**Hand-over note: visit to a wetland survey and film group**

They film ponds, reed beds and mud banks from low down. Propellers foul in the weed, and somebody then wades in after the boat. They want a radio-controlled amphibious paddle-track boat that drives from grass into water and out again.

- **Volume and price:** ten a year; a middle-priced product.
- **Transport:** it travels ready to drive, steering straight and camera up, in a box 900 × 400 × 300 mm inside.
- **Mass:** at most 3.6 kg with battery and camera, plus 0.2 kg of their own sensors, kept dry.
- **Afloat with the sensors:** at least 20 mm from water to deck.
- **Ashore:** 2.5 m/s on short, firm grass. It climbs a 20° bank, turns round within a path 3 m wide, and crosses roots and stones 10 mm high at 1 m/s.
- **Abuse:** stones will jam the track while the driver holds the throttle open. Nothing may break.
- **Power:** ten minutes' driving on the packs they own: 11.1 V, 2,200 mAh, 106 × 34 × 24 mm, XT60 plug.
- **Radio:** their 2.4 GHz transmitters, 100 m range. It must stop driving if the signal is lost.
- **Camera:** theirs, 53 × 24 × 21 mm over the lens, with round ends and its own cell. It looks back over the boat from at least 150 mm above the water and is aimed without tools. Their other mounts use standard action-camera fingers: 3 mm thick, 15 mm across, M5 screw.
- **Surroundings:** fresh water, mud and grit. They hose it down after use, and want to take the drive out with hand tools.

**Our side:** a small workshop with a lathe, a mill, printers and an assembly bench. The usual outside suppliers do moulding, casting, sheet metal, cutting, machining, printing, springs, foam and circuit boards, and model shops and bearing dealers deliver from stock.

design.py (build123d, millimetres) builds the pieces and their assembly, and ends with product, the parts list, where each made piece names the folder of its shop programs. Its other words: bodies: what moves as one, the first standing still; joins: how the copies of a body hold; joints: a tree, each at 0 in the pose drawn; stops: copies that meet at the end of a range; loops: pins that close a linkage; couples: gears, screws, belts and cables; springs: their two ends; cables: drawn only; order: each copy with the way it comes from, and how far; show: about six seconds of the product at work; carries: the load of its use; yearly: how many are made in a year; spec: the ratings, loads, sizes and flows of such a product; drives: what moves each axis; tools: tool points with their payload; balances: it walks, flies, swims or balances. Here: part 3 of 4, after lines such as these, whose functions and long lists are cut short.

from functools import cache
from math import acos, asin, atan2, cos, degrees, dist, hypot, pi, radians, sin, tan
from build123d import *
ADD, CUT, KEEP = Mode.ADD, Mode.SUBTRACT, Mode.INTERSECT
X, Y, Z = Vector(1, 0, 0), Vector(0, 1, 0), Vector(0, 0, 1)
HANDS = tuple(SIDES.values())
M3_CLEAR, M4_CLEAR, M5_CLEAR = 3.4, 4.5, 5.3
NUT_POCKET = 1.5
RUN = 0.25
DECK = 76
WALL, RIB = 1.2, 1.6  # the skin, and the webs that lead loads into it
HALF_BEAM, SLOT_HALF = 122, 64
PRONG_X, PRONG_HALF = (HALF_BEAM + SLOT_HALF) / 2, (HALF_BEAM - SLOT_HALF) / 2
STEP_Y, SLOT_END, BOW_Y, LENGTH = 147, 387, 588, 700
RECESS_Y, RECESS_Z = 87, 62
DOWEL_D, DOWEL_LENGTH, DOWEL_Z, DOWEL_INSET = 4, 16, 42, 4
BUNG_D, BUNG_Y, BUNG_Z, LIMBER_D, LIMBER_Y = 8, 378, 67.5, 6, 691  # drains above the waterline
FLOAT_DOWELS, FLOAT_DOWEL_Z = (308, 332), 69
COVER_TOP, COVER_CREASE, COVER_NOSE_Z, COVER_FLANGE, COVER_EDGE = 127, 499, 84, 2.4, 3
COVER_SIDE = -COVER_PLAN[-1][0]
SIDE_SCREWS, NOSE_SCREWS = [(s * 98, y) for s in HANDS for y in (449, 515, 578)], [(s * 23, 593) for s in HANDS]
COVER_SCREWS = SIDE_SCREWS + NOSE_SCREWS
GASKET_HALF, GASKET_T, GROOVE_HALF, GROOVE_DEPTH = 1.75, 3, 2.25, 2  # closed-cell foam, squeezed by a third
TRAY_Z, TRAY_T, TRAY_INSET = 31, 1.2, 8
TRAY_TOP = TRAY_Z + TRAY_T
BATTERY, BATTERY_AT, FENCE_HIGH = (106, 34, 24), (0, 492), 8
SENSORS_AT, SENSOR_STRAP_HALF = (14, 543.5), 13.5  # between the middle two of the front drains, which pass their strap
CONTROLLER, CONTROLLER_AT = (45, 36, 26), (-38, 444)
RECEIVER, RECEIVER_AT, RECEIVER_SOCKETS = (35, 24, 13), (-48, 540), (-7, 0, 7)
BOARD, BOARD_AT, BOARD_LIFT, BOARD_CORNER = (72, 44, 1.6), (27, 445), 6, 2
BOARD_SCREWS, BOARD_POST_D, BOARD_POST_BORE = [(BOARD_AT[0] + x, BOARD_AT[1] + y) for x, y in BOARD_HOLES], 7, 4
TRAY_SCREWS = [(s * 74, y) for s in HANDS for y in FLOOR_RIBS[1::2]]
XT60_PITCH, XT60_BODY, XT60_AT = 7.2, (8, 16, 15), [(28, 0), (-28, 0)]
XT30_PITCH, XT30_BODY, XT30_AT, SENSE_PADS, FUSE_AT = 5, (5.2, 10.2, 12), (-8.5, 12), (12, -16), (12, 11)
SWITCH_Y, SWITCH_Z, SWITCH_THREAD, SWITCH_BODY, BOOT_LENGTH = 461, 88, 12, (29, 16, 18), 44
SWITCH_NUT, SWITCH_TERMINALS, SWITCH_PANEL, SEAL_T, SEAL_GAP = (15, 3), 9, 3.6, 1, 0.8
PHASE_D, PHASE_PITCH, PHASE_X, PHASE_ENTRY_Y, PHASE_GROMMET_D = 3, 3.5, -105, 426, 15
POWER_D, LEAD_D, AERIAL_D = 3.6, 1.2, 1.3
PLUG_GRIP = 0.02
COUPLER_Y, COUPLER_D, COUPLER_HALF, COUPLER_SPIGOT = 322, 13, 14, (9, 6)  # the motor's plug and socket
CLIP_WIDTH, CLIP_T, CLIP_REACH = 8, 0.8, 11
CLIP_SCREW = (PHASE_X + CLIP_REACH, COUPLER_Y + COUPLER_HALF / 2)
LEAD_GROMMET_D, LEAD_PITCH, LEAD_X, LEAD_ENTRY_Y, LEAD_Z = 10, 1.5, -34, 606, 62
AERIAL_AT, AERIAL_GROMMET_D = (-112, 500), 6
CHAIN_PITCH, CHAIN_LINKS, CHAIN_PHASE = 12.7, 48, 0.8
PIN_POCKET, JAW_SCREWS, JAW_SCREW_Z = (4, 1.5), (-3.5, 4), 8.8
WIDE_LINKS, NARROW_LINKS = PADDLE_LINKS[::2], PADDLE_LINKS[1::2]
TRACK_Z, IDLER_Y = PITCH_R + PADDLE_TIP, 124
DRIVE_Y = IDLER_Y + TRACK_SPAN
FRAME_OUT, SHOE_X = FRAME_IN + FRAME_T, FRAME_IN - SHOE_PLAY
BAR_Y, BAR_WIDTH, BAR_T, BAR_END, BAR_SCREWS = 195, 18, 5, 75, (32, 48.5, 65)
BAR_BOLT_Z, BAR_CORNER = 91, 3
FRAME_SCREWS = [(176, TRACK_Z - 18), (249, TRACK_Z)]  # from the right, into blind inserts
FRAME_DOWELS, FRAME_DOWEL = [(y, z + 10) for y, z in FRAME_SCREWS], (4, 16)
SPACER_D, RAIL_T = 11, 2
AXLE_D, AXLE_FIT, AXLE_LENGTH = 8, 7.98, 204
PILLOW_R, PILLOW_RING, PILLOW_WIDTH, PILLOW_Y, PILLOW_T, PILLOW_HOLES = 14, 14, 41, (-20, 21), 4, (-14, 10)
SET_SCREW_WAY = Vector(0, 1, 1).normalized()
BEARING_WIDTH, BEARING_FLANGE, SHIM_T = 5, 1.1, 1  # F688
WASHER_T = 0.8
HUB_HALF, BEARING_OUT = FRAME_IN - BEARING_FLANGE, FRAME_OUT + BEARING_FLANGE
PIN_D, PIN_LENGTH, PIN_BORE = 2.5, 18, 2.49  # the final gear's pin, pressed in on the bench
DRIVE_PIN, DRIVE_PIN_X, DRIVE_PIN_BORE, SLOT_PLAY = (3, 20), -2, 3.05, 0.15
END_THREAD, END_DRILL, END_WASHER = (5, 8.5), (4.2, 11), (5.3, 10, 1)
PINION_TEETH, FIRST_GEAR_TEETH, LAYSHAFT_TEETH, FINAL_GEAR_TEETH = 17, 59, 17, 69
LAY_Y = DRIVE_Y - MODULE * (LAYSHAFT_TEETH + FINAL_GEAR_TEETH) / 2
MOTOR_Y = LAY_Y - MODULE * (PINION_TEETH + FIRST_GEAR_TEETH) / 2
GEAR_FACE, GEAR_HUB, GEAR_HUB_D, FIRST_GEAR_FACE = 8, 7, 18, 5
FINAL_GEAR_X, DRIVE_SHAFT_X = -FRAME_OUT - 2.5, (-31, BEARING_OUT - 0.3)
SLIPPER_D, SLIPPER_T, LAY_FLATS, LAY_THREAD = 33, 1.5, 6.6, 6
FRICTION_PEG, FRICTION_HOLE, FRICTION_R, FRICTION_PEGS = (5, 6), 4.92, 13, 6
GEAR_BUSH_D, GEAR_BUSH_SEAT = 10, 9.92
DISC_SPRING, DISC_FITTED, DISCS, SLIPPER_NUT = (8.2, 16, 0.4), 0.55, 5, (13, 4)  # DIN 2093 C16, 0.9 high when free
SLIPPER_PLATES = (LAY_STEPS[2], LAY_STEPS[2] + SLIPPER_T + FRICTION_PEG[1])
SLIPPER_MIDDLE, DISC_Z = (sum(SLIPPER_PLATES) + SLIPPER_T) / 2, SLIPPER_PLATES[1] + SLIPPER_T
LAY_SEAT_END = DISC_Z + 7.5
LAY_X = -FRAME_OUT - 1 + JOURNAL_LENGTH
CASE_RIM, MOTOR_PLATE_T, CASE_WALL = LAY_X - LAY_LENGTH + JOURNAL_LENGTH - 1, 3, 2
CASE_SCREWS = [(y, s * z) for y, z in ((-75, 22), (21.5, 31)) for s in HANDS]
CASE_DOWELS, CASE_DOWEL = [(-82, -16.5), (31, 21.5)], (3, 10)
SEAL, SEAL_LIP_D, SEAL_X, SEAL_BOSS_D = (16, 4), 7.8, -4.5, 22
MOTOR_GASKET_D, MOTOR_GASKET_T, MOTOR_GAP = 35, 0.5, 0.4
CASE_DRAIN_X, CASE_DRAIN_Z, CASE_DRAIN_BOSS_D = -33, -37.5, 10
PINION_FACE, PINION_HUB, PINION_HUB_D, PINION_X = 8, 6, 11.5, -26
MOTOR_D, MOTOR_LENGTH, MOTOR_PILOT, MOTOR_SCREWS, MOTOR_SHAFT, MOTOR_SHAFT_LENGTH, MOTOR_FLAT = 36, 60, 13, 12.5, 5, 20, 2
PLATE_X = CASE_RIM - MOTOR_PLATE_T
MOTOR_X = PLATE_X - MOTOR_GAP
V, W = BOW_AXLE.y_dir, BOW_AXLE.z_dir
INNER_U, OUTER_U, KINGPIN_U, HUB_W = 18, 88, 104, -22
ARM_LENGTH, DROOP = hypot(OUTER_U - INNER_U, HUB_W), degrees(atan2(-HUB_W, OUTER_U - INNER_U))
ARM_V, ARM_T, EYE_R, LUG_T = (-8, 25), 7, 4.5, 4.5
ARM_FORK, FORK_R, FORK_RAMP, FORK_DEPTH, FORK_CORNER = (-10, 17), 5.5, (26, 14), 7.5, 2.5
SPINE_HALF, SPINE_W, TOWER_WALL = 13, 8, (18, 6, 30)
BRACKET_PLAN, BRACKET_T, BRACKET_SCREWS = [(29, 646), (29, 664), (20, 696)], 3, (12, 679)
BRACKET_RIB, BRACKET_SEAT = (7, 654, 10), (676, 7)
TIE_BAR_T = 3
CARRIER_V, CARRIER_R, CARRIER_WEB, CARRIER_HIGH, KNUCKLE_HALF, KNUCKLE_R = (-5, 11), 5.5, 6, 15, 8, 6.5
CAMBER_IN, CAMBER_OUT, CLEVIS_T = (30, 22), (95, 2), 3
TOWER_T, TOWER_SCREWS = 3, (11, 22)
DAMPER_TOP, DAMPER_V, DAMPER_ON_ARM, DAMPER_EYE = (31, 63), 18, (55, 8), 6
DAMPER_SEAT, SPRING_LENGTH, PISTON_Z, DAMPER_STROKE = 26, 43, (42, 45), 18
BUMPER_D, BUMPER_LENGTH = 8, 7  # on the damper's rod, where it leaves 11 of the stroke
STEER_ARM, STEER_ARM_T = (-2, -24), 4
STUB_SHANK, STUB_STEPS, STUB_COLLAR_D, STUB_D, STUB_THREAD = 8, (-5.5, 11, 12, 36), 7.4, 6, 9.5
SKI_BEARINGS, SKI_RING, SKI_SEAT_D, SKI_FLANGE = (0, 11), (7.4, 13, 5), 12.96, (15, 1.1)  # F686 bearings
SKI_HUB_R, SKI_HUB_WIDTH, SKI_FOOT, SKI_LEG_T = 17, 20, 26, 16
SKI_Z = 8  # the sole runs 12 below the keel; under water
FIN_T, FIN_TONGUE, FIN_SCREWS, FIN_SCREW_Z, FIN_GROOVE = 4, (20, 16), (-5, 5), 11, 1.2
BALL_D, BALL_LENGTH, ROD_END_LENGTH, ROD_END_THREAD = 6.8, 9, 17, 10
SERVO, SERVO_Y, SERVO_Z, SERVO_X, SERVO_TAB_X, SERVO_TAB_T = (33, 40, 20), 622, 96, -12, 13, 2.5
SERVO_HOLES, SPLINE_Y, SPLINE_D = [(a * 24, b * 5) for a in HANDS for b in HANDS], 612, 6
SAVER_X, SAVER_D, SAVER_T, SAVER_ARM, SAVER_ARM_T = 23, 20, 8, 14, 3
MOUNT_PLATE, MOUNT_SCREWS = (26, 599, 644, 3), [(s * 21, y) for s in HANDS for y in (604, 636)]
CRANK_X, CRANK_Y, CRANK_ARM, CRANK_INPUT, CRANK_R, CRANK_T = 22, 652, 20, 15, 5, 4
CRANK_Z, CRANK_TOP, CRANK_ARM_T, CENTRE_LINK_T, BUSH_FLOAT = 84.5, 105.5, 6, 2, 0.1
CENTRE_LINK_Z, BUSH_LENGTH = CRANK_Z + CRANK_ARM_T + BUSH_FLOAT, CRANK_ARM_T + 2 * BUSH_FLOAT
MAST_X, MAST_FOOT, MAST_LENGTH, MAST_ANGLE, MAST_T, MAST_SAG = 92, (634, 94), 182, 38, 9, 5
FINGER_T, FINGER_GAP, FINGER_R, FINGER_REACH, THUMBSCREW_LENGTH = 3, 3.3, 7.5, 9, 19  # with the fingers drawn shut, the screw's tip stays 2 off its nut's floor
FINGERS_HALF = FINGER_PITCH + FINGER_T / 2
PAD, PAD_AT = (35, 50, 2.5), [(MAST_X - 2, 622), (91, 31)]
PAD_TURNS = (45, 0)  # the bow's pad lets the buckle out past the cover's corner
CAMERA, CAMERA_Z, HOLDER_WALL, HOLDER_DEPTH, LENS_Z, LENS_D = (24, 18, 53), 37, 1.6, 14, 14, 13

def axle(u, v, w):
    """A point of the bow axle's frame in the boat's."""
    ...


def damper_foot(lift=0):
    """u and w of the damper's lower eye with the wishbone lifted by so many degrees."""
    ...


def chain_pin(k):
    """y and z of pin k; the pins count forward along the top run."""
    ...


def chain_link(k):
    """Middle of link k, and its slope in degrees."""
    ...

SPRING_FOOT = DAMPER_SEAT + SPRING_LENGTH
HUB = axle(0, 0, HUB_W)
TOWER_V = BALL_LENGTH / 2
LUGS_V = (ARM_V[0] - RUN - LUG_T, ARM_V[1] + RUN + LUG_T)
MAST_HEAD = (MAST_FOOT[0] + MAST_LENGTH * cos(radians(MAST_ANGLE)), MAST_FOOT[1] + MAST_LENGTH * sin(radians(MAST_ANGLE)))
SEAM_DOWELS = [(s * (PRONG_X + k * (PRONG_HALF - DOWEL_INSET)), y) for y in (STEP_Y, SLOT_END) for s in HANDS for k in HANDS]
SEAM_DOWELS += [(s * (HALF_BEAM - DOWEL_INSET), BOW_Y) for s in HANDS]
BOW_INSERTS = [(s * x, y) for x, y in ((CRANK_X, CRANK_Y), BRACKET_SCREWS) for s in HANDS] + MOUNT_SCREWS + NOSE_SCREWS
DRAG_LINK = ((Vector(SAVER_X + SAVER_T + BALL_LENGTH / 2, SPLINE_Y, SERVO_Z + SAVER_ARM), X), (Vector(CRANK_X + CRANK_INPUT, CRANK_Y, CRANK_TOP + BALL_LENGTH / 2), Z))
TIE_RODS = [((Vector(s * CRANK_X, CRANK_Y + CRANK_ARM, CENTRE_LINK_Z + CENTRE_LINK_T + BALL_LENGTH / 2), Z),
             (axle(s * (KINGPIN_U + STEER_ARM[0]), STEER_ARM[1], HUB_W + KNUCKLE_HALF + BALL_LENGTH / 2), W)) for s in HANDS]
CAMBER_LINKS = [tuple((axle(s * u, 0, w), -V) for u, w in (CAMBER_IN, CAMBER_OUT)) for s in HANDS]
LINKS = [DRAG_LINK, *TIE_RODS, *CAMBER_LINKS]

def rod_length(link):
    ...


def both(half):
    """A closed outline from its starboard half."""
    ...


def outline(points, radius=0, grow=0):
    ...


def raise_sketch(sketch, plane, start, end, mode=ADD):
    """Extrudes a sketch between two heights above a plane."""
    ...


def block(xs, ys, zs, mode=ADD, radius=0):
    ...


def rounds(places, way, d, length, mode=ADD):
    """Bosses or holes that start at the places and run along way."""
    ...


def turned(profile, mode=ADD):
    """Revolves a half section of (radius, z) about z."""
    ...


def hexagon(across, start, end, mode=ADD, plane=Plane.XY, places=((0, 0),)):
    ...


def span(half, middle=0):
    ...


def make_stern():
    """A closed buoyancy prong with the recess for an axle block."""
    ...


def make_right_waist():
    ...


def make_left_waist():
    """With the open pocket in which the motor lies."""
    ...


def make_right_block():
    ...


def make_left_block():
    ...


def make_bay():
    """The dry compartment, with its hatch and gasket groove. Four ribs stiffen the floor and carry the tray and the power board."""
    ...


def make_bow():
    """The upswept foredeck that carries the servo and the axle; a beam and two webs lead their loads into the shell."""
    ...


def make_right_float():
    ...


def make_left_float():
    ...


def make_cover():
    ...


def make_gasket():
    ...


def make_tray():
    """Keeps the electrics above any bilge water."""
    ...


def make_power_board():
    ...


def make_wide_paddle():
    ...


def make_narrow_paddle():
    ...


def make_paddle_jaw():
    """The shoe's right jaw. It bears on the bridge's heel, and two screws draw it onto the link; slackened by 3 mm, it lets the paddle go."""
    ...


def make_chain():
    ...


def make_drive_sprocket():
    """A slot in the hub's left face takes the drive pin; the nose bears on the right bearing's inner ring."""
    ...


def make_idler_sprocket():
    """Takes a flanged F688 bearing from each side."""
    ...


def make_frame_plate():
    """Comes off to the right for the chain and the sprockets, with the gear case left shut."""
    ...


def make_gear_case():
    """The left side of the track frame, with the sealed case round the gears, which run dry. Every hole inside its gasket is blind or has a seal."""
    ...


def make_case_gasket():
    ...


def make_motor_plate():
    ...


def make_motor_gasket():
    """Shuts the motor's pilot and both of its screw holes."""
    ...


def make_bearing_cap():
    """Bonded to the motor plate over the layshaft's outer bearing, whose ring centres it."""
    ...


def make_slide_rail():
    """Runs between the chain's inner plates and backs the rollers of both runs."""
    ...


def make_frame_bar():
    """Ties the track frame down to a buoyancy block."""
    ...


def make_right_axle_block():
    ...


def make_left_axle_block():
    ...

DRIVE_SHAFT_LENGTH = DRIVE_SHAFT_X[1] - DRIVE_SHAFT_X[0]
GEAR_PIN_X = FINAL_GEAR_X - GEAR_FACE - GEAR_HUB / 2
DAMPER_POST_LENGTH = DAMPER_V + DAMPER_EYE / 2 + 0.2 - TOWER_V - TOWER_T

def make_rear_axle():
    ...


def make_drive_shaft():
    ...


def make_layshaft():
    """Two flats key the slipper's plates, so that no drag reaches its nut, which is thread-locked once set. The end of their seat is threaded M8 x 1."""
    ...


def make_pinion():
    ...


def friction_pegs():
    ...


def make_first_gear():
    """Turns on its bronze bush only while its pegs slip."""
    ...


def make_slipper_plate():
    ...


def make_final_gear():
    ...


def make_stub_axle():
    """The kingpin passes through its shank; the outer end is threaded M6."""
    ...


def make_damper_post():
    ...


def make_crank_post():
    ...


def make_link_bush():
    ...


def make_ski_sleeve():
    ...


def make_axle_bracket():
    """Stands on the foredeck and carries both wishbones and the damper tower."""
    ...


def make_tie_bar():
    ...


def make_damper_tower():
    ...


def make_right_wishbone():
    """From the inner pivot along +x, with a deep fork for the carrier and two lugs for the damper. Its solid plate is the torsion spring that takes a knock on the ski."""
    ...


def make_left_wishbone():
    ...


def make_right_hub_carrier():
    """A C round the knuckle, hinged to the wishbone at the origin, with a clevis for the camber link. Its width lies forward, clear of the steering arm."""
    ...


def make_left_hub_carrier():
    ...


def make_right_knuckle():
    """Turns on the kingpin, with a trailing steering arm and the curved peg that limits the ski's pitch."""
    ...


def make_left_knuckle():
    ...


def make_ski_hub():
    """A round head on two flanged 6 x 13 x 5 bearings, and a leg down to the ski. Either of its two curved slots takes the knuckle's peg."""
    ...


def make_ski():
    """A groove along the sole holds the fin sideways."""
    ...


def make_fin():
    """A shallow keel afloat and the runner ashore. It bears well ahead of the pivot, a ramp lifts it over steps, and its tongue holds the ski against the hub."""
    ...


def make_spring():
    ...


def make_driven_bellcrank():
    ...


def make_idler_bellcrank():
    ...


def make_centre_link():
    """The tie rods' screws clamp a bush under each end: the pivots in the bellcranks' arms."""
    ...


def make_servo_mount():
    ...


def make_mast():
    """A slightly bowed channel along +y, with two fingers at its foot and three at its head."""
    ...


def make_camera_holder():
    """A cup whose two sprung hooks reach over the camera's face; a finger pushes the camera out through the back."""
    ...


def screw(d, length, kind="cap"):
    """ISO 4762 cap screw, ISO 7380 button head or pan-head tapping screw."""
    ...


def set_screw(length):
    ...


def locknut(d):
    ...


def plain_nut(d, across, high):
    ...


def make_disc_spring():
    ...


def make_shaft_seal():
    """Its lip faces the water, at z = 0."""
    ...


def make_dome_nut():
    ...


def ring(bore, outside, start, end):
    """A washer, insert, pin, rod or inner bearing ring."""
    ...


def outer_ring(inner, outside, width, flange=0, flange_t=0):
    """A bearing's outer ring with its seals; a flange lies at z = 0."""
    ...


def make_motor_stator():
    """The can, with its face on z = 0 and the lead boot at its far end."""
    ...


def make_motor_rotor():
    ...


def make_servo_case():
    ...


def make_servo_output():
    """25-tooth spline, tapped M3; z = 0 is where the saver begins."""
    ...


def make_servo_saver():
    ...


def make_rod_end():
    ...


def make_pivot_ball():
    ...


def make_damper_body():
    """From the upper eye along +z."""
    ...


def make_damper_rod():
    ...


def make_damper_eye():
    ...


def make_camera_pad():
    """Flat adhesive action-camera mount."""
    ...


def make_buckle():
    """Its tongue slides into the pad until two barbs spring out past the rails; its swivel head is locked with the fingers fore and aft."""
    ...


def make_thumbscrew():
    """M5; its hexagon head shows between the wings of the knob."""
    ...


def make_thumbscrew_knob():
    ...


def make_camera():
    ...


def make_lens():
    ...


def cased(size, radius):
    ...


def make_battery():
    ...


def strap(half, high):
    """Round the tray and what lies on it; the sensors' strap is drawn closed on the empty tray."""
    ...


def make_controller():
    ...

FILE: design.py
def make_receiver():
    with BuildPart() as part:
        cased(RECEIVER, 2)
        for y in RECEIVER_SOCKETS:
            block(span(4, 10), span(1.3, y), (RECEIVER[2] - 7, RECEIVER[2]), CUT)
    return part.part


def make_servo_plug():
    with BuildPart() as part:
        block(span(4), span(1.3 + PLUG_GRIP), (0, 14))
    return part.part


def xt_outline(body, grow=0):
    """The keyed section of an XT60 or XT30 connector."""
    a, b, key = body[0] / 2, body[1] / 2, 0.3 * body[0]
    return outline(both([(a - key, -b), (a, key - b), (a, b)]), grow=grow)


def xt_socket(body):
    with BuildPart() as part:
        raise_sketch(xt_outline(body), Plane.XY, 0, body[2])
        raise_sketch(xt_outline(body, -1), Plane.XY, body[2] - 7, body[2], CUT)
    return part.part


def xt_plug(body):
    with BuildPart() as part:
        raise_sketch(xt_outline(body), Plane.XY, 0, 9)
        raise_sketch(xt_outline(body, PLUG_GRIP - 1), Plane.XY, -7, 0)
    return part.part


def make_motor_socket():
    r, (d, deep) = COUPLER_D / 2, COUPLER_SPIGOT
    with BuildPart() as part:
        turned([(0, deep), (d / 2, deep), (d / 2, 0), (r, 0), (r, COUPLER_HALF - 1), (r - 1, COUPLER_HALF), (0, COUPLER_HALF)])
    return part.part


def make_motor_plug():
    """Moulded onto its wires; its round spigot seals in the socket."""
    r, (d, deep) = COUPLER_D / 2, COUPLER_SPIGOT
    with BuildPart() as part:
        turned([(0, -COUPLER_HALF), (r - 1, -COUPLER_HALF), (r, 1 - COUPLER_HALF), (r, 0), (d / 2 + PLUG_GRIP, 0), (d / 2 + PLUG_GRIP, deep), (0, deep)])
    return part.part


def make_plug_clip():
    r = COUPLER_D / 2
    with BuildPart() as part:
        rounds([(0, -CLIP_WIDTH / 2, r + CLIP_T)], Y, 2 * (r + CLIP_T), CLIP_WIDTH)
        block((0, CLIP_REACH + CLIP_WIDTH / 2), span(CLIP_WIDTH / 2), (0, 2 * CLIP_T))
        rounds([(0, -CLIP_WIDTH / 2, r + CLIP_T)], Y, 2 * (r - PLUG_GRIP), CLIP_WIDTH, CUT)
        rounds([(CLIP_REACH, 0, 0)], Z, M3_CLEAR, 2 * CLIP_T, CUT)
    return part.part


def make_main_switch():
    """z = 0 is the face of its backing nut, which presses the seal against the panel."""
    with BuildPart() as part:
        block(span(SWITCH_BODY[0] / 2), span(SWITCH_BODY[1] / 2), (-SWITCH_NUT[1] - SWITCH_BODY[2], -SWITCH_NUT[1]), radius=2)
        hexagon(SWITCH_NUT[0], -SWITCH_NUT[1], 0)
        turned([(0, 0), (SWITCH_THREAD / 2, 0), (SWITCH_THREAD / 2, 11), (1.5, 11), (2.2, BOOT_LENGTH - 4), (0, BOOT_LENGTH - 4)])
    return part.part


def make_switch_boot():
    with BuildPart() as part:
        hexagon(16, 0, 5)
        turned([(0, 5), (7.5, 5), (7.5, 14), (8.5, 18), (8.5, 28), (4, 37), (4, BOOT_LENGTH - 1), (3, BOOT_LENGTH), (0, BOOT_LENGTH)])
        turned([(6.6, 0), (6.8, -0.3), (7.4, -0.3), (7.6, 0)])  # sealing rib
        turned([(0, 0), (SWITCH_THREAD / 2, 0), (SWITCH_THREAD / 2, 12), (2.4, 18), (2.4, BOOT_LENGTH - 4), (0, BOOT_LENGTH - 4)], CUT)
    return part.part


@cache
def grommet(d, wire_d=0, wires=0, pitch=0):
    """For a hull wall whose outside is z = 0; it is drawn as far into the wall and the wires as it is squeezed."""
    r, lip, squeeze = d / 2, 1.2, 0.5
    with BuildPart() as part:
        turned([(0, lip), (r + 1, lip), (r + 1.5, -squeeze), (r + squeeze, -squeeze), (r + squeeze, -WALL), (r + 1.2, -WALL), (r, -WALL - lip), (0, -WALL - lip)])
        for k in range(wires):
            rounds([((k - (wires - 1) / 2) * pitch, 0, lip)], -Z, 0.85 * wire_d, WALL + 2 * lip, CUT)
    return part.part


# Places

def at(point, way=Z, x=None):
    """Puts a piece's origin on the point and its z along way."""
    return Location(Plane(point, x_dir=x, z_dir=way))


def on_link(k):
    (y, z), slope = chain_link(k)
    return Pos(0, y, z) * Rot(slope, 0, 0)


def on_axle(s, u, v, w):
    """In the bow axle's frame, turned half round for the port side."""
    return at(axle(s * u, v, w), W, s * X)


def on_arm(s):
    return at(axle(s * INNER_U, 0, 0), W, X) * Rot(0, s * DROOP, 0)


def damper_ends(s):
    return [axle(s * u, DAMPER_V, w) for u, w in (DAMPER_TOP, damper_foot())]


def on_damper(s):
    top, foot = damper_ends(s)
    return at(top, foot - top, V.cross(foot - top))


def on_stub(s, x, way=1):
    return at(axle(s * (KINGPIN_U + x), 0, HUB_W), s * way * X, W)


def on_shaft(x, y, way=1):
    return at((x, y, TRACK_Z), way * X, Y)


def link_way(link):
    return (link[1][0] - link[0][0]).normalized()


def rod_end_place(link, end):
    (point, screw_axis), way = link[end], link_way(link) * (1 - 2 * end)
    return at(point, screw_axis - way * screw_axis.dot(way), way)


def rod_place(link):
    return at((link[0][0] + link[1][0]) / 2 + link_way(link) * rod_length(link) / 2, link_way(link))


def past_ball(end, distance):
    """On a ball's screw axis, beyond its upper face (+) or its lower face (-), and facing away from it."""
    way = end[1] * (1 if distance >= 0 else -1)
    return at(end[0] + way * (BALL_LENGTH / 2 + abs(distance)), way)


BOARD_Z = TRAY_TOP + BOARD_LIFT
BOARD_TOP = BOARD_Z + BOARD[2]
SOCKETS = [Vector(BOARD_AT[0] + x, BOARD_AT[1] + y, BOARD_TOP) for x, y in XT60_AT]
PLUGS = [Vector(RECEIVER_AT[0] + 10, RECEIVER_AT[1] + y, TRAY_TOP + RECEIVER[2] - 7) for y in RECEIVER_SOCKETS]
SWITCH_X = COVER_SIDE + SWITCH_PANEL + SEAL_GAP
SWITCH_SOCKET = Vector(BOARD_AT[0] + XT30_AT[0], BOARD_AT[1] + XT30_AT[1], BOARD_TOP)
COUPLER_AT = Vector(PHASE_X, COUPLER_Y, DECK + CLIP_T + COUPLER_D / 2)
PILLOW_SCREWS = [(s * PRONG_X, IDLER_Y + y) for s in HANDS for y in PILLOW_HOLES]
SET_SCREWS = [Vector(s * (SLOT_HALF + PILLOW_RING / 2), IDLER_Y, TRACK_Z) for s in HANDS]
SKI_U = KINGPIN_U + STUB_STEPS[2]
SKI_X = SKI_U + SKI_LEG_T / 2
DRIVE_TURN = degrees(atan2(chain_pin(CHAIN_LINKS // 2 - 2)[1] - TRACK_Z, chain_pin(CHAIN_LINKS // 2 - 2)[0] - DRIVE_Y))
IDLER_TURN = degrees(atan2(chain_pin(-2)[1] - TRACK_Z, chain_pin(-2)[0] - IDLER_Y))
FINAL_RATIO, FIRST_RATIO = FINAL_GEAR_TEETH / LAYSHAFT_TEETH, FIRST_GEAR_TEETH / PINION_TEETH
LAY_TURN = -DRIVE_TURN * FINAL_RATIO
MOTOR_TURN = -LAY_TURN * FIRST_RATIO

if __name__ == "__main__":
    stern, wide, narrow, bar = make_stern(), make_wide_paddle(), make_narrow_paddle(), make_frame_bar()
    stub, ski_hub, ski, fin, sleeve = make_stub_axle(), make_ski_hub(), make_ski(), make_fin(), make_ski_sleeve()
    damper_body, damper_rod, spring, damper_post, crank_post = make_damper_body(), make_damper_rod(), make_spring(), make_damper_post(), make_crank_post()
    damper_eye, jam_nut, link_bush, slipper_plate = make_damper_eye(), plain_nut(3, 5.5, 2.4), make_link_bush(), make_slipper_plate()
    rod_end, ball, pad, thumbscrew, dome_nut = make_rod_end(), make_pivot_ball(), make_camera_pad(), make_thumbscrew(), make_dome_nut()
    paddle_jaw, disc, knob = make_paddle_jaw(), make_disc_spring(), make_thumbscrew_knob()
    socket, plug, servo_plug = xt_socket(XT60_BODY), xt_plug(XT60_BODY), make_servo_plug()
    insert3, insert4, washer3, dowel = ring(3, 4, -5, 0), ring(4, 5, -6, 0), ring(3.2, 7, 0, 0.5), ring(0, DOWEL_D, *span(DOWEL_LENGTH / 2))
    drive = Pos(0, DRIVE_Y, TRACK_Z) * Rot(DRIVE_TURN, 0, 0) * Pos(0, -DRIVE_Y, -TRACK_Z)

    lay = on_shaft(LAY_X, LAY_Y, -1) * Rot(0, 0, -LAY_TURN)
    rotor = on_shaft(MOTOR_X, MOTOR_Y) * Rot(0, 0, MOTOR_TURN)
    frame = Pos(0, DRIVE_Y, TRACK_Z)
    saver = at((SAVER_X, SPLINE_Y, SERVO_Z), X, Z)
    head = Pos(MAST_X, *MAST_HEAD)
    assembly = Compound(children=[
        Pos() * make_bay(),  # Bay-1
        Pos() * make_bow(),  # Bow-1
        Rot(0, 0, 90) * make_right_waist(),  # Right waist-1
        Rot(0, 0, 90) * make_left_waist(),  # Left waist-1
        Pos() * make_right_block(),  # Right block-1
        Pos() * make_left_block(),  # Left block-1
        *[Pos(s * PRONG_X, 0, 0) * stern for s in HANDS],  # Stern
        Pos(HALF_BEAM, 0, 0) * make_right_float(),  # Right float-1
        Pos(-HALF_BEAM, 0, 0) * make_left_float(),  # Left float-1
        *[at((x, y, DOWEL_Z), Y) * dowel for x, y in SEAM_DOWELS],  # Dowel
        *[at((s * HALF_BEAM, y, FLOAT_DOWEL_Z), X) * dowel for s in HANDS for y in FLOAT_DOWELS],  # Dowel
        *[Pos(x, y, DECK) * insert3 for x, y in SIDE_SCREWS + BOW_INSERTS],  # Small insert
        *[at(p + SET_SCREW_WAY * (PILLOW_R - 0.5), SET_SCREW_WAY) * insert3 for p in SET_SCREWS],  # Small insert
        *[Pos(x, y, RECESS_Z) * insert4 for x, y in PILLOW_SCREWS],  # Large insert
        *[Pos(s * x, BAR_Y, DECK) * insert4 for s in HANDS for x in BAR_SCREWS[:-1]],  # Large insert
        *[Pos(s * BAR_SCREWS[-1], BAR_Y, RECESS_Z) * insert4 for s in HANDS],  # Large insert
        *[at((-RAIL_T / 2, y, z), X) * insert4 for y, z in FRAME_SCREWS],  # Large insert
        frame * at((CASE_DRAIN_X, 0, CASE_DRAIN_Z), -Z) * insert4,  # Large insert-13
        *[at((s * SLOT_HALF, BUNG_Y, BUNG_Z), -s * X) * grommet(BUNG_D) for s in HANDS],  # Bung
        at((0, LENGTH, BUNG_Z), Y) * grommet(BUNG_D),  # Bung-3
        Pos() * make_cover(),  # Cover-1
        Pos(0, 0, DECK - (GROOVE_DEPTH + GASKET_T) / 2) * make_gasket(),  # Gasket-1
        *[Pos(x, y, DECK + COVER_FLANGE) * screw(3, 8, "button") for x, y in COVER_SCREWS],  # Cover screw
        Pos(0, 0, TRAY_Z) * make_tray(),  # Tray-1
        *[Pos(x, y, TRAY_TOP) * screw(2.9, 8, "tapping") for x, y in TRAY_SCREWS],  # Tray screw
        Pos(*BATTERY_AT, TRAY_TOP) * make_battery(),  # Battery-1
        Pos(*BATTERY_AT, TRAY_TOP) * strap(BATTERY[1] / 2, BATTERY[2]),  # Battery strap-1
        Pos(*SENSORS_AT, TRAY_TOP) * strap(SENSOR_STRAP_HALF, 0),  # Sensor strap-1
        Pos(*CONTROLLER_AT, TRAY_TOP) * make_controller(),  # Speed controller-1
        Pos(*RECEIVER_AT, TRAY_TOP) * make_receiver(),  # Receiver-1
        *[Pos(p) * servo_plug for p in PLUGS],  # Servo plug
        Pos(*BOARD_AT, BOARD_Z) * make_power_board(),  # Power board-1
        *[Pos(x, y, BOARD_TOP) * screw(2.9, 16, "tapping") for x, y in BOARD_SCREWS],  # Board screw
        *[Pos(p) * socket for p in SOCKETS],  # Power socket
        *[Pos(p + Z * XT60_BODY[2]) * plug for p in SOCKETS],  # Power plug
        at(SWITCH_SOCKET, Z, Y) * xt_socket(XT30_BODY),  # Switch socket-1
        at(SWITCH_SOCKET + Z * XT30_BODY[2], Z, Y) * xt_plug(XT30_BODY),  # Switch plug-1
        at((SWITCH_X, SWITCH_Y, SWITCH_Z), -X, Y) * make_main_switch(),  # Main switch-1
        at((COVER_SIDE + SWITCH_PANEL, SWITCH_Y, SWITCH_Z), X) * ring(SWITCH_THREAD, SWITCH_NUT[0], 0, SEAL_T),  # Switch seal-1
        at((COVER_SIDE, SWITCH_Y, SWITCH_Z), -X, Y) * make_switch_boot(),  # Switch boot-1
        Pos(PHASE_X, PHASE_ENTRY_Y, DECK) * grommet(PHASE_GROMMET_D, PHASE_D, 3, PHASE_PITCH),  # Motor grommet-1
        at((LEAD_X, LEAD_ENTRY_Y, DECK), Z, X) * grommet(LEAD_GROMMET_D, LEAD_D, 3, LEAD_PITCH),  # Lead grommet-1
        at((LEAD_X, BOW_Y, LEAD_Z), Y, X) * grommet(LEAD_GROMMET_D, LEAD_D, 3, LEAD_PITCH),  # Lead grommet-2
        Pos(*AERIAL_AT, DECK) * grommet(AERIAL_GROMMET_D, AERIAL_D, 1),  # Aerial grommet-1
        at(COUPLER_AT, Y, X) * make_motor_socket(),  # Motor socket-1
        at(COUPLER_AT, Y, X) * make_motor_plug(),  # Motor plug-1
        Pos(PHASE_X, CLIP_SCREW[1], DECK) * make_plug_clip(),  # Plug clip-1
        Pos(*CLIP_SCREW, DECK + 2 * CLIP_T) * screw(2.9, 8, "tapping"),  # Clip screw-1

        frame * make_frame_plate(),  # Frame plate-1
        frame * make_gear_case(),  # Gear case-1
        on_shaft(-RAIL_T / 2, DRIVE_Y) * make_slide_rail(),  # Slide rail-1
        *[at((-FRAME_DOWEL[1] / 2, y, z), X) * ring(0, FRAME_DOWEL[0], 0, FRAME_DOWEL[1]) for y, z in FRAME_DOWELS],  # Frame dowel
        *[at((FRAME_OUT, y, z), X) * screw(4, 20, "button") for y, z in FRAME_SCREWS],  # Frame screw
        at((NUT_POCKET - FRAME_OUT - BAR_T, BAR_Y, BAR_BOLT_Z), -X) * screw(4, 40),  # Bar bolt-1
        at((FRAME_OUT + BAR_T - NUT_POCKET, BAR_Y, BAR_BOLT_Z), X, Y) * locknut(4),  # Bar nut-1
        *[at((0, BAR_Y, DECK), Z, s * X) * bar for s in HANDS],  # Frame bar
        *[Pos(s * x, BAR_Y, DECK + BAR_T) * screw(4, 12, "button") for s in HANDS for x in BAR_SCREWS[:-1]],  # Bar screw
        *[Pos(s * BAR_SCREWS[-1], BAR_Y, DECK + BAR_T) * screw(4, 25, "button") for s in HANDS],  # Track screw
        on_shaft(-AXLE_LENGTH / 2, IDLER_Y) * make_rear_axle(),  # Rear axle-1
        Pos(SLOT_HALF, IDLER_Y, TRACK_Z) * make_right_axle_block(),  # Right axle block-1
        Pos(-SLOT_HALF, IDLER_Y, TRACK_Z) * make_left_axle_block(),  # Left axle block-1
        *[Pos(x, y, RECESS_Z + PILLOW_T) * ring(4.3, 9, 0, WASHER_T) for x, y in PILLOW_SCREWS],  # Block washer
        *[Pos(x, y, RECESS_Z + PILLOW_T + WASHER_T) * screw(4, 12, "button") for x, y in PILLOW_SCREWS],  # Block screw
        *[at(p + SET_SCREW_WAY * (AXLE_FIT / 2 + 10), SET_SCREW_WAY) * set_screw(10) for p in SET_SCREWS],  # Axle set screw
        on_shaft(0, IDLER_Y) * Rot(0, 0, IDLER_TURN) * make_idler_sprocket(),  # Idler sprocket-1
        *[on_shaft(s * HUB_HALF, IDLER_Y, -s) * ring(8, 10.6, 0, BEARING_WIDTH) for s in HANDS],  # Idler inner ring
        *[on_shaft(s * HUB_HALF, IDLER_Y, -s) * outer_ring(10.6, 16, BEARING_WIDTH, 18, BEARING_FLANGE) for s in HANDS],  # Idler outer ring
        *[on_shaft(s * HUB_HALF, IDLER_Y, s) * ring(8.1, 11, 0, SHIM_T) for s in HANDS],  # Idler shim
        drive * on_shaft(0, DRIVE_Y) * make_drive_sprocket(),  # Drive sprocket-1
        drive * on_shaft(DRIVE_SHAFT_X[0], DRIVE_Y) * make_drive_shaft(),  # Drive shaft-1
        drive * on_shaft(FINAL_GEAR_X, DRIVE_Y, -1) * make_final_gear(),  # Final gear-1
        drive * at((GEAR_PIN_X, DRIVE_Y - PIN_LENGTH / 2, TRACK_Z), Y) * ring(0, PIN_D, 0, PIN_LENGTH),  # Cross pin-1
        drive * at((DRIVE_PIN_X, DRIVE_Y - DRIVE_PIN[1] / 2, TRACK_Z), Y) * ring(0, DRIVE_PIN[0], 0, DRIVE_PIN[1]),  # Drive pin-1
        on_shaft(BEARING_OUT, DRIVE_Y) * ring(*END_WASHER[:2], 0, END_WASHER[2]),  # Shaft washer-1
        on_shaft(BEARING_OUT + END_WASHER[2], DRIVE_Y) * screw(5, 8, "button"),  # Shaft screw-1
        on_shaft(-BEARING_OUT, DRIVE_Y, -1) * ring(8.1, 11, 0, SHIM_T),  # Gear shim-1
        on_shaft(SEAL_X, DRIVE_Y, -1) * make_shaft_seal(),  # Shaft seal-1
        *[on_shaft(s * BEARING_OUT, DRIVE_Y, -s) * ring(8, 10.6, 0, BEARING_WIDTH) for s in HANDS],  # Drive inner ring
        *[on_shaft(s * BEARING_OUT, DRIVE_Y, -s) * outer_ring(10.6, 16, BEARING_WIDTH, 18, BEARING_FLANGE) for s in HANDS],  # Drive outer ring
        lay * make_layshaft(),  # Layshaft-1
        lay * Pos(0, 0, SLIPPER_MIDDLE - FIRST_GEAR_FACE / 2) * make_first_gear(),  # First gear-1
        lay * Pos(0, 0, SLIPPER_MIDDLE) * ring(AXLE_D + 0.02, GEAR_BUSH_D, *span(FIRST_GEAR_FACE / 2)),  # Gear bush-1
        *[lay * Pos(x, y, SLIPPER_MIDDLE) * ring(0, FRICTION_PEG[0], *span(FRICTION_PEG[1] / 2)) for x, y in friction_pegs()],  # Friction peg
        *[lay * Pos(0, 0, z) * slipper_plate for z in SLIPPER_PLATES],  # Slipper plate
        *[lay * Pos(0, 0, DISC_Z + (k + k % 2) * DISC_FITTED) * Rot(180 * k, 0, 0) * disc for k in range(DISCS)],  # Disc spring
        lay * Pos(0, 0, DISC_Z + DISCS * DISC_FITTED) * plain_nut(AXLE_D, *SLIPPER_NUT),  # Slipper nut-1
        *[on_shaft(x, LAY_Y, s) * ring(5, 6.9, 0, 5) for x, s in ((-FRAME_OUT - 1, 1), (CASE_RIM + 1, -1))],  # Layshaft inner ring
        *[on_shaft(x, LAY_Y, s) * outer_ring(6.9, 11, 5, 12.5, 1) for x, s in ((-FRAME_OUT - 1, 1), (CASE_RIM + 1, -1))],  # Layshaft outer ring
        on_shaft(PLATE_X, DRIVE_Y) * make_motor_plate(),  # Motor plate-1
        on_shaft(PLATE_X, LAY_Y, -1) * make_bearing_cap(),  # Bearing cap-1
        on_shaft(MOTOR_X - (MOTOR_GASKET_T - MOTOR_GAP) / 2, MOTOR_Y) * make_motor_gasket(),  # Motor gasket-1
        frame * at((CASE_DRAIN_X, 0, CASE_DRAIN_Z), -Z) * ring(4.3, 9, 0, WASHER_T),  # Drain washer-1
        frame * at((CASE_DRAIN_X, 0, CASE_DRAIN_Z - WASHER_T), -Z) * screw(4, 8, "button"),  # Drain screw-1
        on_shaft(CASE_RIM - (GASKET_T - GROOVE_DEPTH) / 2, DRIVE_Y) * make_case_gasket(),  # Case gasket-1
        *[frame * at((PLATE_X, y, z), X) * ring(0, CASE_DOWEL[0], 0, CASE_DOWEL[1]) for y, z in CASE_DOWELS],  # Case dowel
        *[frame * at((PLATE_X, y, z), -X) * screw(2.9, 13, "tapping") for y, z in CASE_SCREWS],  # Case screw
        on_shaft(MOTOR_X, MOTOR_Y) * make_motor_stator(),  # Motor stator-1
        rotor * make_motor_rotor(),  # Motor rotor-1
        *[at((CASE_RIM, MOTOR_Y, TRACK_Z + s * MOTOR_SCREWS), X) * screw(3, 8, "button") for s in HANDS],  # Motor screw
        rotor * at((0, 0, PINION_X - MOTOR_X), -Z, X) * make_pinion(),  # Pinion-1
        rotor * at((MOTOR_FLAT + 4, 0, PINION_X - MOTOR_X - PINION_FACE - PINION_HUB / 2), X) * set_screw(4),  # Pinion set screw-1
        Pos() * make_chain(),  # Chain-1
        *[on_link(k) * wide for k in WIDE_LINKS],  # Wide paddle
        *[on_link(k) * narrow for k in NARROW_LINKS],  # Narrow paddle
        *[on_link(k) * paddle_jaw for k in (*WIDE_LINKS, *NARROW_LINKS)],  # Paddle jaw
        *[on_link(k) * at((SHOE_X, y, JAW_SCREW_Z), X) * screw(2.9, 13, "tapping") for k in (*WIDE_LINKS, *NARROW_LINKS) for y in JAW_SCREWS],  # Paddle screw

        Pos() * make_axle_bracket(),  # Axle bracket-1
        *[Pos(s * BRACKET_SCREWS[0], BRACKET_SCREWS[1], DECK + BRACKET_SEAT[1]) * screw(3, 12, "button") for s in HANDS],  # Bracket screw
        at(axle(0, LUGS_V[1], 0), V, X) * make_tie_bar(),  # Tie bar-1
        at(axle(0, TOWER_V + TOWER_T, 0), -V, X) * make_damper_tower(),  # Damper tower-1
        *[at(axle(s * TOWER_SCREWS[0], TOWER_V - TOWER_WALL[1], TOWER_SCREWS[1]), -V) * screw(3, 14) for s in HANDS],  # Tower screw
        *[at(axle(s * TOWER_SCREWS[0], TOWER_V + TOWER_T, TOWER_SCREWS[1]), V) * locknut(3) for s in HANDS],  # Tower nut
        on_arm(1) * make_right_wishbone(),  # Right wishbone-1
        on_arm(-1) * make_left_wishbone(),  # Left wishbone-1
        *[at(axle(s * INNER_U, LUGS_V[1] + TIE_BAR_T, 0), V) * screw(3, 50) for s in HANDS],  # Inner pivot screw
        *[at(axle(s * INNER_U, LUGS_V[0], 0), -V) * locknut(3) for s in HANDS],  # Inner pivot nut
        at(axle(OUTER_U, 0, HUB_W), W, X) * make_right_hub_carrier(),  # Right hub carrier-1
        at(axle(-OUTER_U, 0, HUB_W), W, X) * make_left_hub_carrier(),  # Left hub carrier-1
        *[at(axle(s * OUTER_U, ARM_FORK[0], HUB_W), -V) * screw(4, 35, "button") for s in HANDS],  # Outer pivot screw
        *[at(axle(s * OUTER_U, ARM_FORK[1], HUB_W), V) * locknut(4) for s in HANDS],  # Outer pivot nut
        at(axle(KINGPIN_U, 0, HUB_W), W, X) * make_right_knuckle(),  # Right knuckle-1
        at(axle(-KINGPIN_U, 0, HUB_W), W, X) * make_left_knuckle(),  # Left knuckle-1
        *[on_stub(s, 0) * stub for s in HANDS],  # Stub axle
        *[on_axle(s, KINGPIN_U, 0, HUB_W + CARRIER_HIGH) * screw(4, 40) for s in HANDS],  # Kingpin
        *[at(axle(s * KINGPIN_U, 0, HUB_W - CARRIER_HIGH), -W) * locknut(4) for s in HANDS],  # Kingpin nut
        *[at((s * SKI_U, HUB.Y, HUB.Z), Z, s * X) * ski_hub for s in HANDS],  # Ski hub
        *[on_stub(s, STUB_STEPS[2] + x) * ring(STUB_D, SKI_RING[0], 0, SKI_RING[2]) for s in HANDS for x in SKI_BEARINGS],  # Ski inner ring
        *[on_stub(s, STUB_STEPS[2] + x, way) * outer_ring(*SKI_RING, *SKI_FLANGE) for s in HANDS for x, way in ((0, 1), (SKI_BEARINGS[1] + SKI_RING[2], -1))],  # Ski outer ring
        *[on_stub(s, STUB_STEPS[2] + SKI_RING[2]) * sleeve for s in HANDS],  # Ski sleeve
        *[on_stub(s, STUB_STEPS[2] + SKI_BEARINGS[1] + SKI_RING[2]) * locknut(STUB_D) for s in HANDS],  # Ski nut
        *[Pos(s * SKI_X, HUB.Y, SKI_Z) * ski for s in HANDS],  # Ski
        *[at((s * SKI_X - FIN_T / 2, HUB.Y, SKI_Z), X, Y) * fin for s in HANDS],  # Fin
        *[at((s * (SKI_U + SKI_LEG_T), HUB.Y + y, SKI_Z + FIN_SCREW_Z), s * X) * screw(2.9, 16, "tapping") for s in HANDS for y in FIN_SCREWS],  # Fin screw
        *[on_damper(s) * damper_body for s in HANDS],  # Damper body
        *[on_damper(s) * damper_rod for s in HANDS],  # Damper rod
        *[on_damper(s) * damper_eye for s in HANDS],  # Damper eye
        *[on_damper(s) * Pos(0, 0, SPRING_FOOT - 2) * ring(2.9, BUMPER_D, -BUMPER_LENGTH, 0) for s in HANDS],  # Bump stop
        *[on_damper(s) * Pos(0, 0, DAMPER_SEAT) * spring for s in HANDS],  # Spring
        *[at(axle(s * DAMPER_TOP[0], TOWER_V + TOWER_T, DAMPER_TOP[1]), V) * damper_post for s in HANDS],  # Damper post
        *[at(axle(s * DAMPER_TOP[0], TOWER_V + TOWER_T + DAMPER_POST_LENGTH, DAMPER_TOP[1]), V) * washer3 for s in HANDS],  # Damper washer
        *[at(axle(s * DAMPER_TOP[0], TOWER_V, DAMPER_TOP[1]), -V) * screw(3, 22) for s in HANDS],  # Damper top screw
        *[at(axle(s * DAMPER_TOP[0], TOWER_V + TOWER_T + DAMPER_POST_LENGTH + 0.5, DAMPER_TOP[1]), V) * locknut(3) for s in HANDS],  # Damper top nut
        *[at(damper_ends(s)[1] + V * (ARM_V[1] - DAMPER_V), V) * screw(3, 20) for s in HANDS],  # Damper foot screw
        *[at(damper_ends(s)[1] - V * (ARM_V[1] - DAMPER_V), -V) * locknut(3) for s in HANDS],  # Damper foot nut

        Pos() * make_servo_mount(),  # Servo mount-1
        *[Pos(x, y, DECK + MOUNT_PLATE[3]) * screw(3, 8, "button") for x, y in MOUNT_SCREWS],  # Mount screw
        Pos(0, SERVO_Y, SERVO_Z) * make_servo_case(),  # Servo case-1
        saver * make_servo_output(),  # Servo output-1
        *[at((SERVO_TAB_X + SERVO_TAB_T, SERVO_Y + y, SERVO_Z + z), X) * screw(2.9, 9.5, "tapping") for y, z in SERVO_HOLES],  # Servo screw
        saver * make_servo_saver(),  # Servo saver-1
        saver * Pos(0, 0, 6) * screw(3, 8, "button"),  # Saver screw-1
        *[Pos(s * CRANK_X, CRANK_Y, DECK + BRACKET_T) * crank_post for s in HANDS],  # Crank post
        Pos(CRANK_X, CRANK_Y, CRANK_Z) * make_driven_bellcrank(),  # Driven bellcrank-1
        Pos(-CRANK_X, CRANK_Y, CRANK_Z) * make_idler_bellcrank(),  # Idler bellcrank-1
        *[Pos(s * CRANK_X, CRANK_Y, CRANK_TOP + RUN) * washer3 for s in HANDS],  # Crank washer
        *[Pos(s * CRANK_X, CRANK_Y, CRANK_TOP + RUN + 0.5) * screw(3, 35) for s in HANDS],  # Crank screw
        Pos(0, CRANK_Y + CRANK_ARM, CENTRE_LINK_Z) * make_centre_link(),  # Centre link-1
        *[Pos(s * CRANK_X, CRANK_Y + CRANK_ARM, CENTRE_LINK_Z - BUSH_LENGTH) * link_bush for s in HANDS],  # Link bush
        *[rod_end_place(link, end) * rod_end for link in LINKS for end in (0, 1)],  # Rod end
        *[at(*end) * ball for link in LINKS for end in link],  # Pivot ball
        rod_place(DRAG_LINK) * ring(0, 3, -rod_length(DRAG_LINK), 0),  # Drag rod-1
        *[rod_place(link) * ring(0, 3, -rod_length(link), 0) for link in TIE_RODS],  # Tie rod
        *[rod_place(link) * ring(0, 3, -rod_length(link), 0) for link in CAMBER_LINKS],  # Camber rod
        *[rod_end_place(link, end) * at(X * ROD_END_LENGTH, X, Y) * jam_nut for link in LINKS for end in (0, 1)],  # Jam nut
        *[past_ball(end, 0) * screw(3, 18) for end in (DRAG_LINK[0], CAMBER_LINKS[0][0], CAMBER_LINKS[1][0])],  # Inner ball screw
        *[past_ball(end, 0) * screw(3, 18) for end in (DRAG_LINK[1], TIE_RODS[0][1], TIE_RODS[1][1])],  # Ball screw
        *[past_ball(link[0], 0) * screw(3, 22) for link in TIE_RODS],  # Centre link screw
        *[past_ball(link[1], CLEVIS_T) * screw(3, 20) for link in CAMBER_LINKS],  # Clevis screw
        *[past_ball(end, -TOWER_T) * locknut(3) for end in (DRAG_LINK[0], CAMBER_LINKS[0][0], CAMBER_LINKS[1][0])],  # Inner ball nut
        *[past_ball(end, -STEER_ARM_T) * locknut(3) for end in (DRAG_LINK[1], TIE_RODS[0][1], TIE_RODS[1][1])],  # Ball nut
        *[past_ball(link[0], -CENTRE_LINK_T - BUSH_LENGTH) * locknut(3) for link in TIE_RODS],  # Centre link nut
        *[past_ball(link[1], -CLEVIS_T) * locknut(3) for link in CAMBER_LINKS],  # Clevis nut

        *[Pos(x, y, DECK) * Rot(0, 0, turn) * pad for (x, y), turn in zip(PAD_AT, PAD_TURNS)],  # Camera pad
        Pos(MAST_X, PAD_AT[0][1], DECK) * make_buckle(),  # Buckle-1
        Pos(MAST_X, *MAST_FOOT) * Rot(MAST_ANGLE, 0, 0) * make_mast(),  # Mast-1
        *[at((MAST_X - FINGERS_HALF, y, z), -X, Z) * thumbscrew for y, z in (MAST_FOOT, MAST_HEAD)],  # Thumbscrew
        *[at((MAST_X - FINGERS_HALF, y, z), -X, Z) * knob for y, z in (MAST_FOOT, MAST_HEAD)],  # Thumbscrew knob
        *[at((MAST_X + FINGERS_HALF, y, z), X, Y) * Rot(0, 0, turn) * dome_nut for (y, z), turn in ((MAST_FOOT, 0), (MAST_HEAD, MAST_ANGLE))],  # Dome nut
        head * make_camera_holder(),  # Camera holder-1
        head * make_camera(),  # Camera-1
        head * at((0, -CAMERA[1] / 2, CAMERA_Z + LENS_Z), -Y) * make_lens(),  # Camera lens-1
    ])


# Product

YELLOW, ORANGE, WHITE, BLACK, STEEL = "#f4d01c plastic", "#ff6410 plastic", "#f2f2f4 plastic", "#1c1d21 plastic", "stainless steel"


def made(material, finish, *names, **more):
    return {name: {"folder": name.lower().replace(" ", "_"), "material": material, "finish": finish, **more} for name in names}


def standard(code, *names, finish=STEEL):
    return {name: {"bought": code, "finish": finish} for name in names}


def unit(name, material, finish, grams, **more):
    return {"bought": name, "material": material, "finish": finish, "grams": grams, **more}


def thread(male, d, pitch, start, end):
    return {"male": male, "d": d, "pitch": pitch, "from": start, "to": end}


def bearing(kind, name, grams, inner=0.3):
    return {f"{kind} {half} ring": unit(name, "stainless steel 420", STEEL, share * grams) for half, share in (("inner", inner), ("outer", 1 - inner))}


MOTOR_NAME = "sealed brushless motor 3660, 1000 rpm/V, 11.1 V 25 A"
SERVO_NAME = "waterproof metal-geared standard servo 6 V 2 A, 1.8 N m"
DAMPER_NAME, LINK_NAME, CAMERA_NAME = "model-car oil damper 83 mm", "ball link M3 with 6.8 mm pivot ball", "action camera 53 x 24 x 21 with its own cell"
SWITCH_NAME, MAIN_BEARING_NAME = "toggle switch 12 V 40 A with M12 bush", "flanged stainless ball bearing F688-2RS 8 x 16 x 5"
THUMBSCREW_NAME = f"thumbscrew M5 x {THUMBSCREW_LENGTH} with long knob"

pieces = {
    **made("PETG", YELLOW.replace("plastic", "paint"), "Bay", "Bow", "Right waist", "Left waist", "Right block", "Left block", "Stern", "Cover"),  # epoxy paint seals the layers, and is brushed over the seams after bonding
    **made("PETG", YELLOW, "Right axle block", "Left axle block", "Servo mount"),
    **made("PETG", ORANGE, "Wide paddle", "Narrow paddle", "Paddle jaw"),
    **made("PETG", WHITE, "Frame bar", "Bearing cap"),
    **made("PETG", BLACK, "Tray"),
    **made("PETG", "#d8e6e8 plastic", "Ski"),
    **made("PA12", WHITE.replace("plastic", "paint"), "Gear case"),  # epoxy paint seals its pores
    **made("PA12", WHITE, "Frame plate", "Drive sprocket", "Idler sprocket", "Ski hub", "Driven bellcrank", "Idler bellcrank"),
    **made("PA12", BLACK, "Axle bracket", "Right wishbone", "Left wishbone", "Right hub carrier", "Left hub carrier", "Right knuckle", "Left knuckle", "Mast", "Camera holder"),

    **made("foam", "#e6ecf8 plastic", "Right float", "Left float"),
    **made("foam", "black rubber", "Gasket", "Case gasket"),
    **made("rubber NBR", "black rubber", "Motor gasket"),
    **made("acetal (POM)", WHITE, "Slide rail", "Fin", "First gear", "Final gear"),
    **made("aluminium 6061-T6", "aluminium", "Motor plate", "Tie bar", "Centre link"),
    **made("aluminium 6061-T6", "#6e5238 anodised", "Damper tower"),
    **made("aluminium 7075-T6", "#c8cacd anodised", "Rear axle"),
    **made("stainless steel 303", STEEL, "Drive shaft", threads=[thread(False, END_THREAD[0], 0.8, [0, 0, DRIVE_SHAFT_LENGTH], [0, 0, DRIVE_SHAFT_LENGTH - END_THREAD[1]])]),
    **made("stainless steel 303", STEEL, "Layshaft", threads=[thread(True, AXLE_D, 1, [0, 0, LAY_SEAT_END - LAY_THREAD], [0, 0, LAY_SEAT_END])]),
    **made("stainless steel 304", STEEL, "Slipper plate"),
    **made("stainless steel 303", STEEL, "Stub axle", threads=[thread(True, STUB_D, 1, [0, 0, STUB_STEPS[3] - STUB_THREAD], [0, 0, STUB_STEPS[3]])]),
    **made("brass C360", "brass", "Pinion", "Damper post", "Crank post", "Ski sleeve", "Link bush"),
    **made("stainless steel 304", "blackened steel", "Spring"),
    **made("FR4", "green", "Power board"),
    **standard("INSERT M3x5", "Small insert", finish="brass"),
    **standard("INSERT M4x6", "Large insert", finish="brass"),
    **standard("ISO7380 M3x8", "Cover screw", "Motor screw", "Mount screw", "Saver screw"),
    **standard("ISO7380 M3x12", "Bracket screw"),
    **standard("ISO7380 M4x12", "Block screw", "Bar screw", finish="blackened stainless steel"),
    **standard("ISO7380 M4x25", "Track screw", finish="blackened stainless steel"),
    **standard("ISO7089 M4", "Block washer"),
    **standard("NYLON M4", "Drain washer", finish=WHITE),
    **standard("ISO7380 M4x8", "Drain screw"),
    **standard("ISO7380 M4x20", "Frame screw"),
    **standard("ISO7380 M4x35", "Outer pivot screw"),
    **standard("ISO7380 M5x8", "Shaft screw"),
    **standard("ISO7089 M5", "Shaft washer"),
    **standard("ISO4762 M4x40", "Bar bolt", "Kingpin"),
    **standard("ISO4762 M3x14", "Tower screw"),
    **standard("ISO4762 M3x18", "Inner ball screw", "Ball screw"),
    **standard("ISO4762 M3x20", "Damper foot screw", "Clevis screw"),
    **standard("ISO4762 M3x22", "Damper top screw", "Centre link screw"),
    **standard("ISO4762 M3x35", "Crank screw"),
    **standard("ISO4762 M3x50", "Inner pivot screw"),
    **standard("TAPPING 2.9x8", "Tray screw", "Clip screw"),
    **standard("TAPPING 2.9x9.5", "Servo screw"),
    **standard("TAPPING 2.9x13", "Case screw", "Paddle screw"),
    **standard("TAPPING 2.9x16", "Board screw", "Fin screw"),
    **standard("ISO4026 M3x10", "Axle set screw"),
    **standard("ISO4026 M3x4", "Pinion set screw"),
    **standard("ISO10511 M3", "Tower nut", "Inner pivot nut", "Damper top nut", "Damper foot nut", "Inner ball nut", "Ball nut", "Centre link nut", "Clevis nut"),
    **standard("ISO10511 M4", "Bar nut", "Outer pivot nut", "Kingpin nut"),
    **standard("ISO7040 M6", "Ski nut", finish="blackened stainless steel"),
    **standard("ISO4032 M3", "Jam nut"),
    **standard("DIN1587 M5", "Dome nut"),
    **standard("ISO7089 M3", "Damper washer", "Crank washer"),
    **standard("ISO4035 M8x1", "Slipper nut"),
    **standard("ISO2338 2.5x18", "Cross pin"),
    **standard("ISO2338 3x20", "Drive pin"),
    **standard("ISO2338 3x10", "Case dowel"),
    **standard("ISO2338 4x16", "Frame dowel"),
    **standard(f"ROD M3x{rod_length(DRAG_LINK)}", "Drag rod"),
    **standard(f"ROD M3x{rod_length(TIE_RODS[0])}", "Tie rod"),
    **standard(f"ROD M3x{rod_length(CAMBER_LINKS[0])}", "Camber rod"),
    **bearing("Idler", MAIN_BEARING_NAME, 4.5),
    **bearing("Drive", MAIN_BEARING_NAME, 4.5),
    **bearing("Layshaft", "flanged stainless ball bearing F685-2RS 5 x 11 x 5", 2),
    **bearing("Ski", "flanged stainless ball bearing F686-2RS 6 x 13 x 5", 3, inner=0.2),
    **{name: unit("stainless shim washer 8 x 11 x 1", "stainless steel 304", STEEL, 0.3) for name in ("Idler shim", "Gear shim")},
    "Shaft seal": unit("radial shaft seal 8 x 16 x 4 with stainless spring", "rubber NBR", "black rubber", 1.5),
    "Gear bush": unit("sintered bronze bush 8 x 10 x 5", "sintered bronze", "brass", 1),
    "Dowel": unit("glass-fibre dowel 4 x 16", "glass fibre", WHITE, 0.4),
    "Chain": unit("stainless roller chain ISO 606 081, 1/2 x 1/8 inch, 48 links, riveted endless", "stainless steel 304", "blackened stainless steel", 170),
    "Friction peg": unit("model-car slipper friction peg 5 x 6", "phenolic laminate", "#6e5238 plastic", 0.2),
    "Disc spring": unit("disc spring DIN 2093 C16, 16 x 8.2 x 0.4", "stainless spring steel 301", STEEL, 0.5),
    "Motor stator": unit(MOTOR_NAME, "aluminium", "#23253a paint", 140, threads=[thread(False, 3, 0.5, [0, s * MOTOR_SCREWS, 0], [0, s * MOTOR_SCREWS, -6]) for s in HANDS]),
    "Motor rotor": unit(MOTOR_NAME, "steel", STEEL, 55),
    "Servo case": unit(SERVO_NAME, "PA6", "#1050d0 plastic", 52),
    "Servo output": unit(SERVO_NAME, "brass", "brass", 3, threads=[thread(False, 3, 0.5, [0, 0, 4], [0, 0, -3])]),
    "Servo saver": unit("servo saver horn, 25-tooth spline, gives way at 0.8 N m", "PA6", WHITE, 4),
    "Rod end": unit(LINK_NAME, "PA6", BLACK, 0.5, threads=[thread(False, 3, 0.5, [ROD_END_LENGTH, 0, 0], [ROD_END_LENGTH - ROD_END_THREAD, 0, 0])]),
    "Pivot ball": unit(LINK_NAME, "stainless steel 304", STEEL, 1),
    "Damper body": unit(DAMPER_NAME, "aluminium", "#1858d8 anodised", 10),
    "Damper rod": unit(DAMPER_NAME, "stainless steel 304", STEEL, 3, threads=[thread(True, 3, 0.5, [0, 0, SPRING_FOOT - 2], [0, 0, SPRING_FOOT + 7])]),
    "Damper eye": unit("damper rod eye M3 with spring seat", "PA6", BLACK, 1, threads=[thread(False, 3, 0.5, [0, 0, SPRING_FOOT - 2], [0, 0, SPRING_FOOT + 8])]),
    "Bump stop": unit("damper bump stop 3 x 8 x 7, 90 Shore A", "TPU", "black rubber", 0.4),
    "Battery": unit("lithium-polymer battery pack 3S 11.1 V 2200 mAh 30C with balance lead", "battery", "#30343c plastic", 180),
    "Battery strap": unit("hook-and-loop strap 20 x 200", "fabric", "black fabric", 3, flexible=True),
    "Sensor strap": unit("hook-and-loop strap 20 x 250", "fabric", "black fabric", 4, flexible=True),
    "Speed controller": unit("waterproof reversing brushless speed controller 11.1 V 60 A with settable motor-current limit, stall cut-off, low-voltage cut-off, 6 V 3 A regulator", "aluminium", "black anodised", 65),
    "Receiver": unit("2.4 GHz receiver 6 V with failsafe and voltage input", "ABS", BLACK, 8),
    "Servo plug": unit("keyed three-pin servo plug", "PA6", BLACK, 0.5),
    "Power socket": unit("XT60 board connector 60 A", "PA6", "#e8b818 plastic", 3.5),
    "Power plug": unit("XT60 cable plug 60 A", "PA6", "#e8b818 plastic", 3.5),
    "Switch socket": unit("XT30U board connector 20 A", "PA6", "#e8b818 plastic", 1),
    "Switch plug": unit("XT30U cable plug 20 A", "PA6", "#e8b818 plastic", 1),
    "Motor socket": unit("sealed three-pole cable socket IP67, 30 A", "PA6", BLACK, 4),
    "Motor plug": unit("sealed three-pole cable plug IP67, 30 A", "PA6", BLACK, 4),
    "Plug clip": unit("nylon P-clip 13 mm", "PA6", BLACK, 0.5),
    "Main switch": unit(SWITCH_NAME, "PA6", BLACK, 25, threads=[thread(True, SWITCH_THREAD, 0.75, [0, 0, 0], [0, 0, 11])]),
    "Switch boot": unit("sealing boot with M12 nut for a toggle switch", "silicone", "black rubber", 5, threads=[thread(False, SWITCH_THREAD, 0.75, [0, 0, 0], [0, 0, 5])]),
    "Switch seal": unit("flat rubber sealing washer 12 x 15 x 1", "rubber EPDM", "black rubber", 0.1),
    "Motor grommet": unit("split three-wire sealing grommet 15 mm", "rubber EPDM", "black rubber", 0.8),
    "Lead grommet": unit("split three-wire sealing grommet 10 mm", "rubber EPDM", "#d8c040 rubber", 0.5),
    "Aerial grommet": unit("sealing grommet 6 mm", "rubber EPDM", "#d8c040 rubber", 0.2),
    "Bung": unit("blind sealing grommet 8 mm", "rubber EPDM", "#d8c040 rubber", 0.4),
    "Camera pad": unit("flat adhesive action-camera mount", "PC", "#222b38 plastic", 6),
    "Buckle": unit("action-camera quick-release buckle with locking swivel head", "PC", BLACK, 10),
    "Thumbscrew": unit(THUMBSCREW_NAME, "stainless steel 304", STEEL, 7, threads=[thread(True, 5, 0.8, [0, 0, -8], [0, 0, -THUMBSCREW_LENGTH])]),
